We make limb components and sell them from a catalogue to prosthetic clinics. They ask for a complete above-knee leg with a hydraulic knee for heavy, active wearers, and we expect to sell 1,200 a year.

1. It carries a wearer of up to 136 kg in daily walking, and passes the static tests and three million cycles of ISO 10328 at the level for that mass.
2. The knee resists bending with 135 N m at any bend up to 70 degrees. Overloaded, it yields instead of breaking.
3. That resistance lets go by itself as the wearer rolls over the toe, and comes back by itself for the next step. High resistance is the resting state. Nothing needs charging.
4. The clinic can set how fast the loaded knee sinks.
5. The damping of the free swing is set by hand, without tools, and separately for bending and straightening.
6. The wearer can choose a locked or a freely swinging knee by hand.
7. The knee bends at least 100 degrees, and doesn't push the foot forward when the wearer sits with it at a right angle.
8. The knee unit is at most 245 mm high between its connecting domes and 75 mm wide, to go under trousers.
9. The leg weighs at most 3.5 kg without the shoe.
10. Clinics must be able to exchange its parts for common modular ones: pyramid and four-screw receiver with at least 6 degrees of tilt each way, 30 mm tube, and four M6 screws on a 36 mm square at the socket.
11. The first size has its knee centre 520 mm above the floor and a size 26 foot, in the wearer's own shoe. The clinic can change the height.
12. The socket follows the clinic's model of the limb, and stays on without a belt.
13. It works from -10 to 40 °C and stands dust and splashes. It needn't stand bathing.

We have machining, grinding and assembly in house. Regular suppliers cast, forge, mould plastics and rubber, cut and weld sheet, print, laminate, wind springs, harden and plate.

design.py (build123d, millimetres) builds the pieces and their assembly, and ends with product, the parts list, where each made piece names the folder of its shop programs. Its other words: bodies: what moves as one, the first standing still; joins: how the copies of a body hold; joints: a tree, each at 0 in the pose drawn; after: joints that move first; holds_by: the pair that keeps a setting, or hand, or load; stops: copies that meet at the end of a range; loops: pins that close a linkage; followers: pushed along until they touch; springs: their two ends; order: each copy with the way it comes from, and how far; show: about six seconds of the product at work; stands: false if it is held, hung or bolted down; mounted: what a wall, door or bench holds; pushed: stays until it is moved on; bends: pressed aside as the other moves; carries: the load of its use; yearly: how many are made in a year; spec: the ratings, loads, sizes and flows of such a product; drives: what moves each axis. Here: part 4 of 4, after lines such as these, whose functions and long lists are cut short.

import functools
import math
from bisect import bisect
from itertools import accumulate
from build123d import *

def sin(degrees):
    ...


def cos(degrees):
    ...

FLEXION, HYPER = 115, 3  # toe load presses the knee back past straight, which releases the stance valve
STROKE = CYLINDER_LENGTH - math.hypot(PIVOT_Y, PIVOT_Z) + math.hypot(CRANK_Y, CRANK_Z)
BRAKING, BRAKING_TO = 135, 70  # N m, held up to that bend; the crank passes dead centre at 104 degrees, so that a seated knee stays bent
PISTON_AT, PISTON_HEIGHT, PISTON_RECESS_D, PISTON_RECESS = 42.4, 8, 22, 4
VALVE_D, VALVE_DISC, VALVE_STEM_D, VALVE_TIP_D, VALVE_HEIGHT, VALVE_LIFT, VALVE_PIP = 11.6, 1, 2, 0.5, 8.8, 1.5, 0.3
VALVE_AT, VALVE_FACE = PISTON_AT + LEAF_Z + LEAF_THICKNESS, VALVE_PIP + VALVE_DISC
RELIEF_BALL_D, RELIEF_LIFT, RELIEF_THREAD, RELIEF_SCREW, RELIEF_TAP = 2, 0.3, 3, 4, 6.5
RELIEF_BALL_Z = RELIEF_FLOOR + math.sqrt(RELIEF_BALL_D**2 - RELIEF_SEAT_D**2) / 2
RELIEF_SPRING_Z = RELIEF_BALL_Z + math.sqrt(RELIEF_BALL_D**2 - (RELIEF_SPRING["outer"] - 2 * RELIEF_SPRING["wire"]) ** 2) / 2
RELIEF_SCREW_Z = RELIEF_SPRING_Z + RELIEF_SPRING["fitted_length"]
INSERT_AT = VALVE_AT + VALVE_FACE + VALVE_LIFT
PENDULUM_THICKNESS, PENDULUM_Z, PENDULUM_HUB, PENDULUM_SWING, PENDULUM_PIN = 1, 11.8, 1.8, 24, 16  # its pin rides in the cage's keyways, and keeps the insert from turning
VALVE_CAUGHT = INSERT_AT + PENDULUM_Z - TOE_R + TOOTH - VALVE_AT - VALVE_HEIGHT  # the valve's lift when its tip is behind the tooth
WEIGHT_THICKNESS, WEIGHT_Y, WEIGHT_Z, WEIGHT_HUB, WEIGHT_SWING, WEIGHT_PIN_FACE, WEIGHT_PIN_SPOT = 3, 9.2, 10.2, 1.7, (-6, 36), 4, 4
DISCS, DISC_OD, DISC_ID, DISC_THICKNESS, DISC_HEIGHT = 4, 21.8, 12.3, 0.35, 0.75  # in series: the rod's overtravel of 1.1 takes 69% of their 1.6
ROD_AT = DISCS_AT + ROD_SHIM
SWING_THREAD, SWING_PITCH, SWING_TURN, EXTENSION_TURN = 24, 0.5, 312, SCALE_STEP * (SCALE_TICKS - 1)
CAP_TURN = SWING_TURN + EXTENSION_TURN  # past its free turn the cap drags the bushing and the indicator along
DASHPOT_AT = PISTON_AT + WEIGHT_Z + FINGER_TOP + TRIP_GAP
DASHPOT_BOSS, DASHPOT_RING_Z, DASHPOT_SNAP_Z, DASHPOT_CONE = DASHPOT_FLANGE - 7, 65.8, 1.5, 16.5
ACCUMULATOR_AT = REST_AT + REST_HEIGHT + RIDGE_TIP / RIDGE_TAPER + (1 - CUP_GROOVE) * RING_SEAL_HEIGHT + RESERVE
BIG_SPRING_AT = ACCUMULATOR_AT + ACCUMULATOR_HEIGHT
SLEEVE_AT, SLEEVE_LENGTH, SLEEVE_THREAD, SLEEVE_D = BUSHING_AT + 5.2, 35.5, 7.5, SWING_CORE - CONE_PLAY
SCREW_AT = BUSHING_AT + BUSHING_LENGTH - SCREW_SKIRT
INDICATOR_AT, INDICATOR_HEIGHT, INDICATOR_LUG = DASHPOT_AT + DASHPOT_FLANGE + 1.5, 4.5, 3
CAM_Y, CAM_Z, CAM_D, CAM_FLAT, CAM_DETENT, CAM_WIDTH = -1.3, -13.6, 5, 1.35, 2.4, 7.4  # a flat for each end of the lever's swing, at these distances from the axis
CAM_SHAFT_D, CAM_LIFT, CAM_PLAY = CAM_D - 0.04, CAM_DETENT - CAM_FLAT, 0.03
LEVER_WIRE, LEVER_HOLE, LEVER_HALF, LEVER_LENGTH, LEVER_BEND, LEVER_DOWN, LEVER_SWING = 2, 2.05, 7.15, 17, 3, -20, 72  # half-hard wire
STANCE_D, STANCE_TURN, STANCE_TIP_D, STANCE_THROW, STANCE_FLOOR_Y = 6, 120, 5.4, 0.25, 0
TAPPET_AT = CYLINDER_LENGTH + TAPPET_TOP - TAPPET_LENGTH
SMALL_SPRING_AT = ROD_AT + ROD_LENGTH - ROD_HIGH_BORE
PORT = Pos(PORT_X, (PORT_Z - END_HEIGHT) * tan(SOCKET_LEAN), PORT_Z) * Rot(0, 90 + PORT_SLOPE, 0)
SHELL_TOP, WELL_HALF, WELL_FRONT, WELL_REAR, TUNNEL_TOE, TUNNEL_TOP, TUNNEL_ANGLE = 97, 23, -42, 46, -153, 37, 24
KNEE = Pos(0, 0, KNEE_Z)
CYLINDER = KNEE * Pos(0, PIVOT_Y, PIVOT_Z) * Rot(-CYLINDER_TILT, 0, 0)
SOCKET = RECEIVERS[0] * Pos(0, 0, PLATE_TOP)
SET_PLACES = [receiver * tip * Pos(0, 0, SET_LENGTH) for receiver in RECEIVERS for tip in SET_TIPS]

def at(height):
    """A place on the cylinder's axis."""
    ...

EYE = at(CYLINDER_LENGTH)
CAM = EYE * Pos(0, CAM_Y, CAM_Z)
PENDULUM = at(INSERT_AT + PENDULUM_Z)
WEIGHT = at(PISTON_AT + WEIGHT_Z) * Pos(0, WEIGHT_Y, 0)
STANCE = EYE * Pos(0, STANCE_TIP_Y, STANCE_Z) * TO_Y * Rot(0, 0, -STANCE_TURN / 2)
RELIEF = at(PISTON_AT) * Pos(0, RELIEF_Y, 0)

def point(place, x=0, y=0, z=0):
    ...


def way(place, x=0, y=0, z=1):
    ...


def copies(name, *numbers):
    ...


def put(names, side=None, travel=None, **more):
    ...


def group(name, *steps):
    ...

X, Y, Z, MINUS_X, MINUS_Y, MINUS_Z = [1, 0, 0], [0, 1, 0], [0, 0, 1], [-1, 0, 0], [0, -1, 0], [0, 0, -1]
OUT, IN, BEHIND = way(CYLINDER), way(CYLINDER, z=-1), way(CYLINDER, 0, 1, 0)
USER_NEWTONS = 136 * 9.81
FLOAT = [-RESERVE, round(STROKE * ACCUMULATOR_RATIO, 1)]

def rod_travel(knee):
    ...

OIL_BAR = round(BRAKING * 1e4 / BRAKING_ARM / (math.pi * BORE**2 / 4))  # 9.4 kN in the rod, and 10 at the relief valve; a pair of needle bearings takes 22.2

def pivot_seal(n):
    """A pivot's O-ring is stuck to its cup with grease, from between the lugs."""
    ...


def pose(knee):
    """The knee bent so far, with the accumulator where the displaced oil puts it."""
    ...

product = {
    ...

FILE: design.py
    "joints": [
        {"name": "knee", "type": "hinge", "on": "thigh", "moves": "shank", "at": point(KNEE), "axis": X, "range": [-HYPER, FLEXION],
         "holds_by": ["Accumulator piston-1", "Accumulator seal-1"]},  # the accumulator's spring keeps it straight, through the oil and the rod
        {"name": "lower pivot", "type": "hinge", "on": "shank", "moves": "cylinder", "at": point(CYLINDER), "axis": X},
        {"name": "piston", "type": "slide", "on": "cylinder", "moves": "rod", "at": point(at(ROD_AT)), "axis": IN, "range": [round(rod_travel(-HYPER) - 0.05, 1), round(STROKE + 0.05, 1)]},
        {"name": "accumulator", "type": "slide", "on": "cylinder", "moves": "accumulator", "at": point(at(ACCUMULATOR_AT)), "axis": OUT, "range": FLOAT,
         "holds_by": ["Accumulator seal-1", "Housing-1"]},  # it floats on the oil, which couples it to the piston by ACCUMULATOR_RATIO and ends its travel
        {"name": "spring seat", "type": "slide", "on": "cylinder", "moves": "spring seat", "at": point(at(BIG_SPRING_AT)), "axis": OUT, "range": FLOAT},
        {"name": "swing cap", "type": "screw", "on": "cylinder", "moves": "cap", "at": point(at(SCREW_AT)), "axis": OUT, "pitch": SWING_PITCH, "range": [-CAP_TURN / 2, CAP_TURN / 2],
         "holds_by": ["Swing screw O-ring-1", "Dashpot-1"]},
        {"name": "extension setting", "type": "screw", "on": "cylinder", "moves": "bushing", "at": point(at(SLEEVE_AT)), "axis": OUT, "pitch": SWING_PITCH,
         "range": [-EXTENSION_TURN / 2, EXTENSION_TURN / 2], "holds_by": ["Sleeve O-ring-1", "Control sleeve-1"]},
        {"name": "indicator", "type": "hinge", "on": "cylinder", "moves": "indicator", "at": point(at(INDICATOR_AT)), "axis": OUT, "range": [-EXTENSION_TURN / 2, EXTENSION_TURN / 2],
         "holds_by": ["Indicator O-ring-1", "Indicator ring-1"]},
        {"name": "mode lever", "type": "hinge", "on": "rod", "moves": "lever", "at": point(CAM), "axis": X, "range": [0, LEVER_SWING],
         "holds_by": ["Tappet-1", "Selector shaft-1"]},  # the tappet presses on a flat of its cam at each end
        {"name": "stance screw", "type": "hinge", "on": "rod", "moves": "stance screw", "at": point(STANCE), "axis": way(STANCE), "range": [0, STANCE_TURN],
         "holds_by": ["Stance screw O-ring-1", "Rod eye-1"]},
        {"name": "insert", "type": "slide", "on": "rod", "moves": "insert", "at": point(at(INSERT_AT)), "axis": IN, "range": [0, round(CAM_SHAFT_D / 2 - CAM_FLAT, 2)]},
        {"name": "stance valve", "type": "slide", "on": "rod", "moves": "valve", "at": point(at(VALVE_AT)), "axis": OUT, "range": [0, VALVE_LIFT], "holds_by": "load"},
        {"name": "relief valve", "type": "slide", "on": "rod", "moves": "relief ball", "at": point(RELIEF, z=RELIEF_BALL_Z), "axis": OUT, "range": [0, RELIEF_LIFT], "holds_by": "load"},
        {"name": "counterweight", "type": "hinge", "on": "rod", "moves": "counterweight", "at": point(WEIGHT), "axis": MINUS_X, "range": list(WEIGHT_SWING)},
        {"name": "pendulum", "type": "hinge", "on": "insert", "moves": "pendulum", "at": point(PENDULUM), "axis": X, "range": [0, PENDULUM_SWING], "after": {"knee": -HYPER}},
    ],
    "drives": [],  # none: the wearer's hip swings the leg, and the cylinder only brakes it
    "loops": [{"between": ["thigh", "rod"], "at": point(EYE), "axis": X}],
    "followers": [{"joint": "insert", "between": ["Tappet-1", "Selector shaft-1", "Stance screw-1"], "toward": -1},
                  {"joint": "spring seat", "between": ["Accumulator piston-1", "Accumulator seal-1"], "toward": -1},
                  {"joint": "counterweight", "between": ["Counterweight-1", "Dashpot-1", "Pendulum-1"], "toward": -1},
                  {"joint": "indicator", "between": ["Indicator ring-1", "Limit pin-1"], "pushed": True},
                  {"joint": "extension setting", "between": ["Control bushing-1", "Drive pin-1"], "pushed": True}],
    "stops": [
        *[{"joint": "knee", "at": end, "between": ["Knee head-1", "Frame-1"]} for end in (-HYPER, FLEXION)],
        *[{"joint": "indicator", "at": s * EXTENSION_TURN / 2, "between": ["Indicator ring-1", "Dashpot-1"]} for s in (-1, 1)],
        {"joint": "mode lever", "at": 0, "between": ["Mode lever-1", "Rod eye-1"]},
        {"joint": "mode lever", "at": LEVER_SWING, "between": ["Mode lever-1", "Rod eye-1"]},
        *[{"joint": "stance screw", "at": end, "between": ["Stance screw-1", "Stance stop pin-1"]} for end in (0, STANCE_TURN)],
        {"joint": "stance valve", "at": 0, "between": ["Stance valve-1", "Valve spring-1"]},  # in free swing the pendulum presses it 0.15 further
        {"joint": "stance valve", "at": VALVE_LIFT, "between": ["Stance valve-1", "Control insert-1"]},
        {"joint": "relief valve", "at": 0, "between": ["Relief ball-1", "Stance piston-1"]},
        *[{"joint": "pendulum", "at": end, "between": ["Pendulum-1", "Control insert-1"]} for end in (0, PENDULUM_SWING)],
    ],
    "bends": [*[[f"Extension stop-{n}", "Knee head-1"] for n in (1, 2)], *[[f"Disc spring-{n}", "Dashpot-1"] for n in (3, 4)]],
    "springs": [
        {"copy": "Accumulator spring-1", "from": ["spring seat", point(at(BIG_SPRING_AT))], "to": ["cylinder", point(at(DASHPOT_AT + DASHPOT_BOSS))]},
        {"copy": "Insert spring-1", "from": ["rod", point(at(SMALL_SPRING_AT))], "to": ["insert", point(at(TAPPET_AT))]},
        {"copy": "Relief spring-1", "from": ["relief ball", point(RELIEF, z=RELIEF_SPRING_Z)], "to": ["rod", point(RELIEF, z=RELIEF_SCREW_Z)]},
    ],
    "order": [
        group("insert", put("Control insert"), put("Insert O-ring", OUT, 16), put("Push rod", OUT, 12)),
        group("stance piston", put("Stance piston"), put("Relief ball", OUT, 26), put("Relief spring", OUT, 24), put("Relief screw", OUT, 16), put("Piston O-ring", IN, 10),
              put("@insert", IN, 125), put("Stance valve", IN, 16), put("Valve spring", in_place="opened"),  # squeezed shut
              put("Pendulum", BEHIND, 24), put("Pendulum pin", X, 28), put("Counterweight", BEHIND, 20), put("Counterweight pin", X, 25), put("Rod shim", OUT, 110)),
        group("rod", put("Piston rod"), put("Snap ring-1", OUT, 65), put("Swing piston", OUT, 65), put("Snap ring-2", OUT, 65), put("Swing piston ring", in_place="opened")),
        group("lower check", put("Support ring-1"), put("Check valve-1", OUT, 6)),
        group("upper check", put("Support ring-2"), put("Check valve-2", IN, 6)),
        group("bushing", put("Control bushing"), put("Control sleeve", OUT, 50)),
        group("cartridge", put("Dashpot"), put("Accumulator spring", IN, 60), put("Accumulator piston", IN, 24), put("Accumulator seal", IN, 18), put("Accumulator stop", IN, 10),
              put("Dashpot snap ring", in_place="opened"), put("Indicator O-ring", OUT, 10), put("@lower check", OUT, 62), put("Sleeve O-ring", OUT, 35), put("@bushing", OUT, 60),
              put("@rod", OUT, 65), *[put(f"Disc spring-{n}", IN, 18) for n in range(DISCS, 0, -1)], put("@stance piston", IN, 110)),
        group("swing screw", put("Swing screw"), put("Swing screw O-ring", IN, 16), put("@upper check", IN, 12)),
        group("guide", put("Rod guide"), put("Wiper", OUT, 6)),
        group("stance screw", put("Stance screw"), put("Stance screw O-ring", way(STANCE, z=-1), 10)),  # over a thin sleeve that covers the pin's groove
        group("eye", put("Rod eye"), put("Selector shaft", X, 22), put("Mode lever", way(CAM * Rot(LEVER_DOWN, 0, 0), 0, 1, 0), 18), put("@stance screw", BEHIND, 14), put("Stance stop pin", X, 16)),
        group("cylinder", put("Housing"), put("Housing O-ring", IN, 12), put("@cartridge", OUT, 80), put("Bottom cap", IN, 14), put("Indicator ring", OUT, 50), put("@swing screw", OUT, 56),
              put("Drive pin", OUT, 50), put("Rod seal", OUT, 46), put("@guide", OUT, 42), put("Swing cap", OUT, 50), put("Limit pin", OUT, 10),
              put("Insert spring", OUT, 40), put("Tappet", OUT, 16), put("Eye shim", OUT, 10), put("@eye", OUT, 16), put("Fill washer", IN, 14), put("Fill screw", IN, 14)),
        group("head", put("Knee head"), put(["Knee bearing outer-1", "Knee bearing inner-1"], X, 12), put("Axle spacer", MINUS_X, 42), put(["Knee bearing outer-2", "Knee bearing inner-2"], MINUS_X, 12),
              put(["Needle cup-1", "Needles-1"], X, 16), put(["Needle cup-2", "Needles-2"], MINUS_X, 16), *[pivot_seal(n) for n in (1, 2)],
              put("Pyramid shim-1", Z, 6), put("Pyramid-1", Z, 12), put("Cross pin-1", MINUS_Y, 38), put("Knee ball", MINUS_Y, 22), put("Ball screw", MINUS_Y, 16)),
        group("socket", put("Socket"), put("Anchor plate", Z, 280), put("Socket adapter", MINUS_Z, 10), put(copies("Plate screw", 1, 2, 3, 4), MINUS_Z, 42), put("End pad", Z, 280),
              put("Suction valve", way(SOCKET * PORT), 12)),
        group("springs", put("Keel"), put("Heel spring", MINUS_Z, 10), put(copies("Heel bolt", 1, 2), MINUS_Z, 28), put(copies("Heel nut", 1, 2), Z, 12)),
        group("ankle", put("Foot adapter"), put("Pyramid shim-3", Z, 6), put("Pyramid-3", Z, 12), put("Cross pin-3", Y, 38)),
        group("foot", put("Foot shell"), put("@springs", path=[[0, 4, 0], [0, 150 * cos(TUNNEL_ANGLE), 150 * sin(TUNNEL_ANGLE)]]),
              put("Sock", in_place="opened"),  # the wearer pulls the sock on last
              put("@ankle", Z, 70), put(copies("Keel washer", 1, 2), Y, 10), put(copies("Keel bolt", 1, 2), Y, 24)),
        group("pylon", put("Pylon"), put("Tube clamp-1", Z, 30), put("Clamp bolt-1", MINUS_X, 20), put("Tube clamp-2", MINUS_Z, 30), put("Clamp bolt-2", X, 20)),
        put("Frame"),
        put(["Needle cup-3", "Needles-3"], X, 16), put(["Needle cup-4", "Needles-4"], MINUS_X, 16), *[pivot_seal(n) for n in (3, 4)],
        put(copies("Extension stop", 1, 2), Z, 16), put("Pyramid shim-2", MINUS_Z, 6), put("Pyramid-2", MINUS_Z, 12), put("Cross pin-2", Y, 38),
        put("@cylinder", Y, 50), put("Pivot pin-2", X, 56), put("Pin grub screw-2", BEHIND, 10),
        put("@head", Z, 40), put(copies("Shim", 1, 2), Z, 26), put("Knee axle", X, 66),
        put("End washer-1", X, 8), put("End screw-1", X, 16), put("End washer-2", MINUS_X, 8), put("End screw-2", MINUS_X, 16),
        put("Pivot pin-1", X, 56), put("Pin grub screw-1", BEHIND, 10), put(copies("Pivot plug", 1, 3), X, 14), put(copies("Pivot plug", 2, 4), MINUS_X, 14),
        put("Front cover", MINUS_Y, 25), put("Rear cover", Y, 52), put(copies("Cover screw", 1, 2), X, 10), put(copies("Cover screw", 3, 4), MINUS_X, 10),
        put("Side plug-1", X, 6), put("Side plug-2", MINUS_X, 6),
        put("@pylon", MINUS_Z, 22), *[put(f"Set screw-{n + 1}", way(SET_PLACES[n]), 14) for n in range(4, 8)],
        put("@foot", MINUS_Z, 22), *[put(f"Set screw-{n + 1}", way(SET_PLACES[n]), 14) for n in range(8, 12)],
        put("@socket", Z, 22), *[put(f"Set screw-{n + 1}", way(SET_PLACES[n]), 14) for n in range(4)],
        put("Shoe upper", in_place="tied"), put("Shoe laces", in_place="tied"), put("Shoe zip", X, 10), put("Shoe sole", MINUS_Z, 30), put("Shoe tread", MINUS_Z, 20),  # one shoe, put on whole
    ],
    "show": [
        {"move": {"swing cap": 80}, "seconds": 0.5},
        {"move": pose(-HYPER), "seconds": 0.2},
        {"move": {"pendulum": PENDULUM_SWING}, "seconds": 0.1},
        {"move": {**pose(0.5 - HYPER), "stance valve": round(VALVE_CAUGHT, 2)}, "seconds": 0.1},
        {"move": pose(65), "seconds": 0.7},
        {"move": {**pose(60), "stance valve": 0}, "seconds": 0.1},
        {"move": {**pose(5), "pendulum": 0}, "seconds": 0.6},
        {"move": pose(0), "seconds": 0.2},
        {"move": {"stance valve": VALVE_LIFT}, "seconds": 0.1},
        {"move": pose(FLEXION), "seconds": 1.8},
        {"move": {**pose(0), "stance valve": 0}, "seconds": 1.3},
        {"move": {"mode lever": LEVER_SWING}, "seconds": 0.5},
    ],
    "carries": [{"on": ["Heel spring-1"], "newtons": round(USER_NEWTONS), "way": Z}],
    "stands": False,
    "mounted": ["Socket-1"],  # it is worn on the limb and held by suction
    "spec": {
        "grams": 2700,
        "loads": [{"joint": "knee", "newton_metres": BRAKING}, {"in": "Housing-1", "bar": OIL_BAR}],
        "flows": [{"of": "oil", "bar": OIL_BAR, "in": point(at(PISTON_AT - 10)), "out": point(at(PISTON_AT + PISTON_HEIGHT + 1.5), x=14), "open": {"stance valve": 0},
                   "shut": {"stance valve": round(VALVE_LIFT - CAM_LIFT, 2), "mode lever": LEVER_SWING}, "bore": 1}],
    },
}
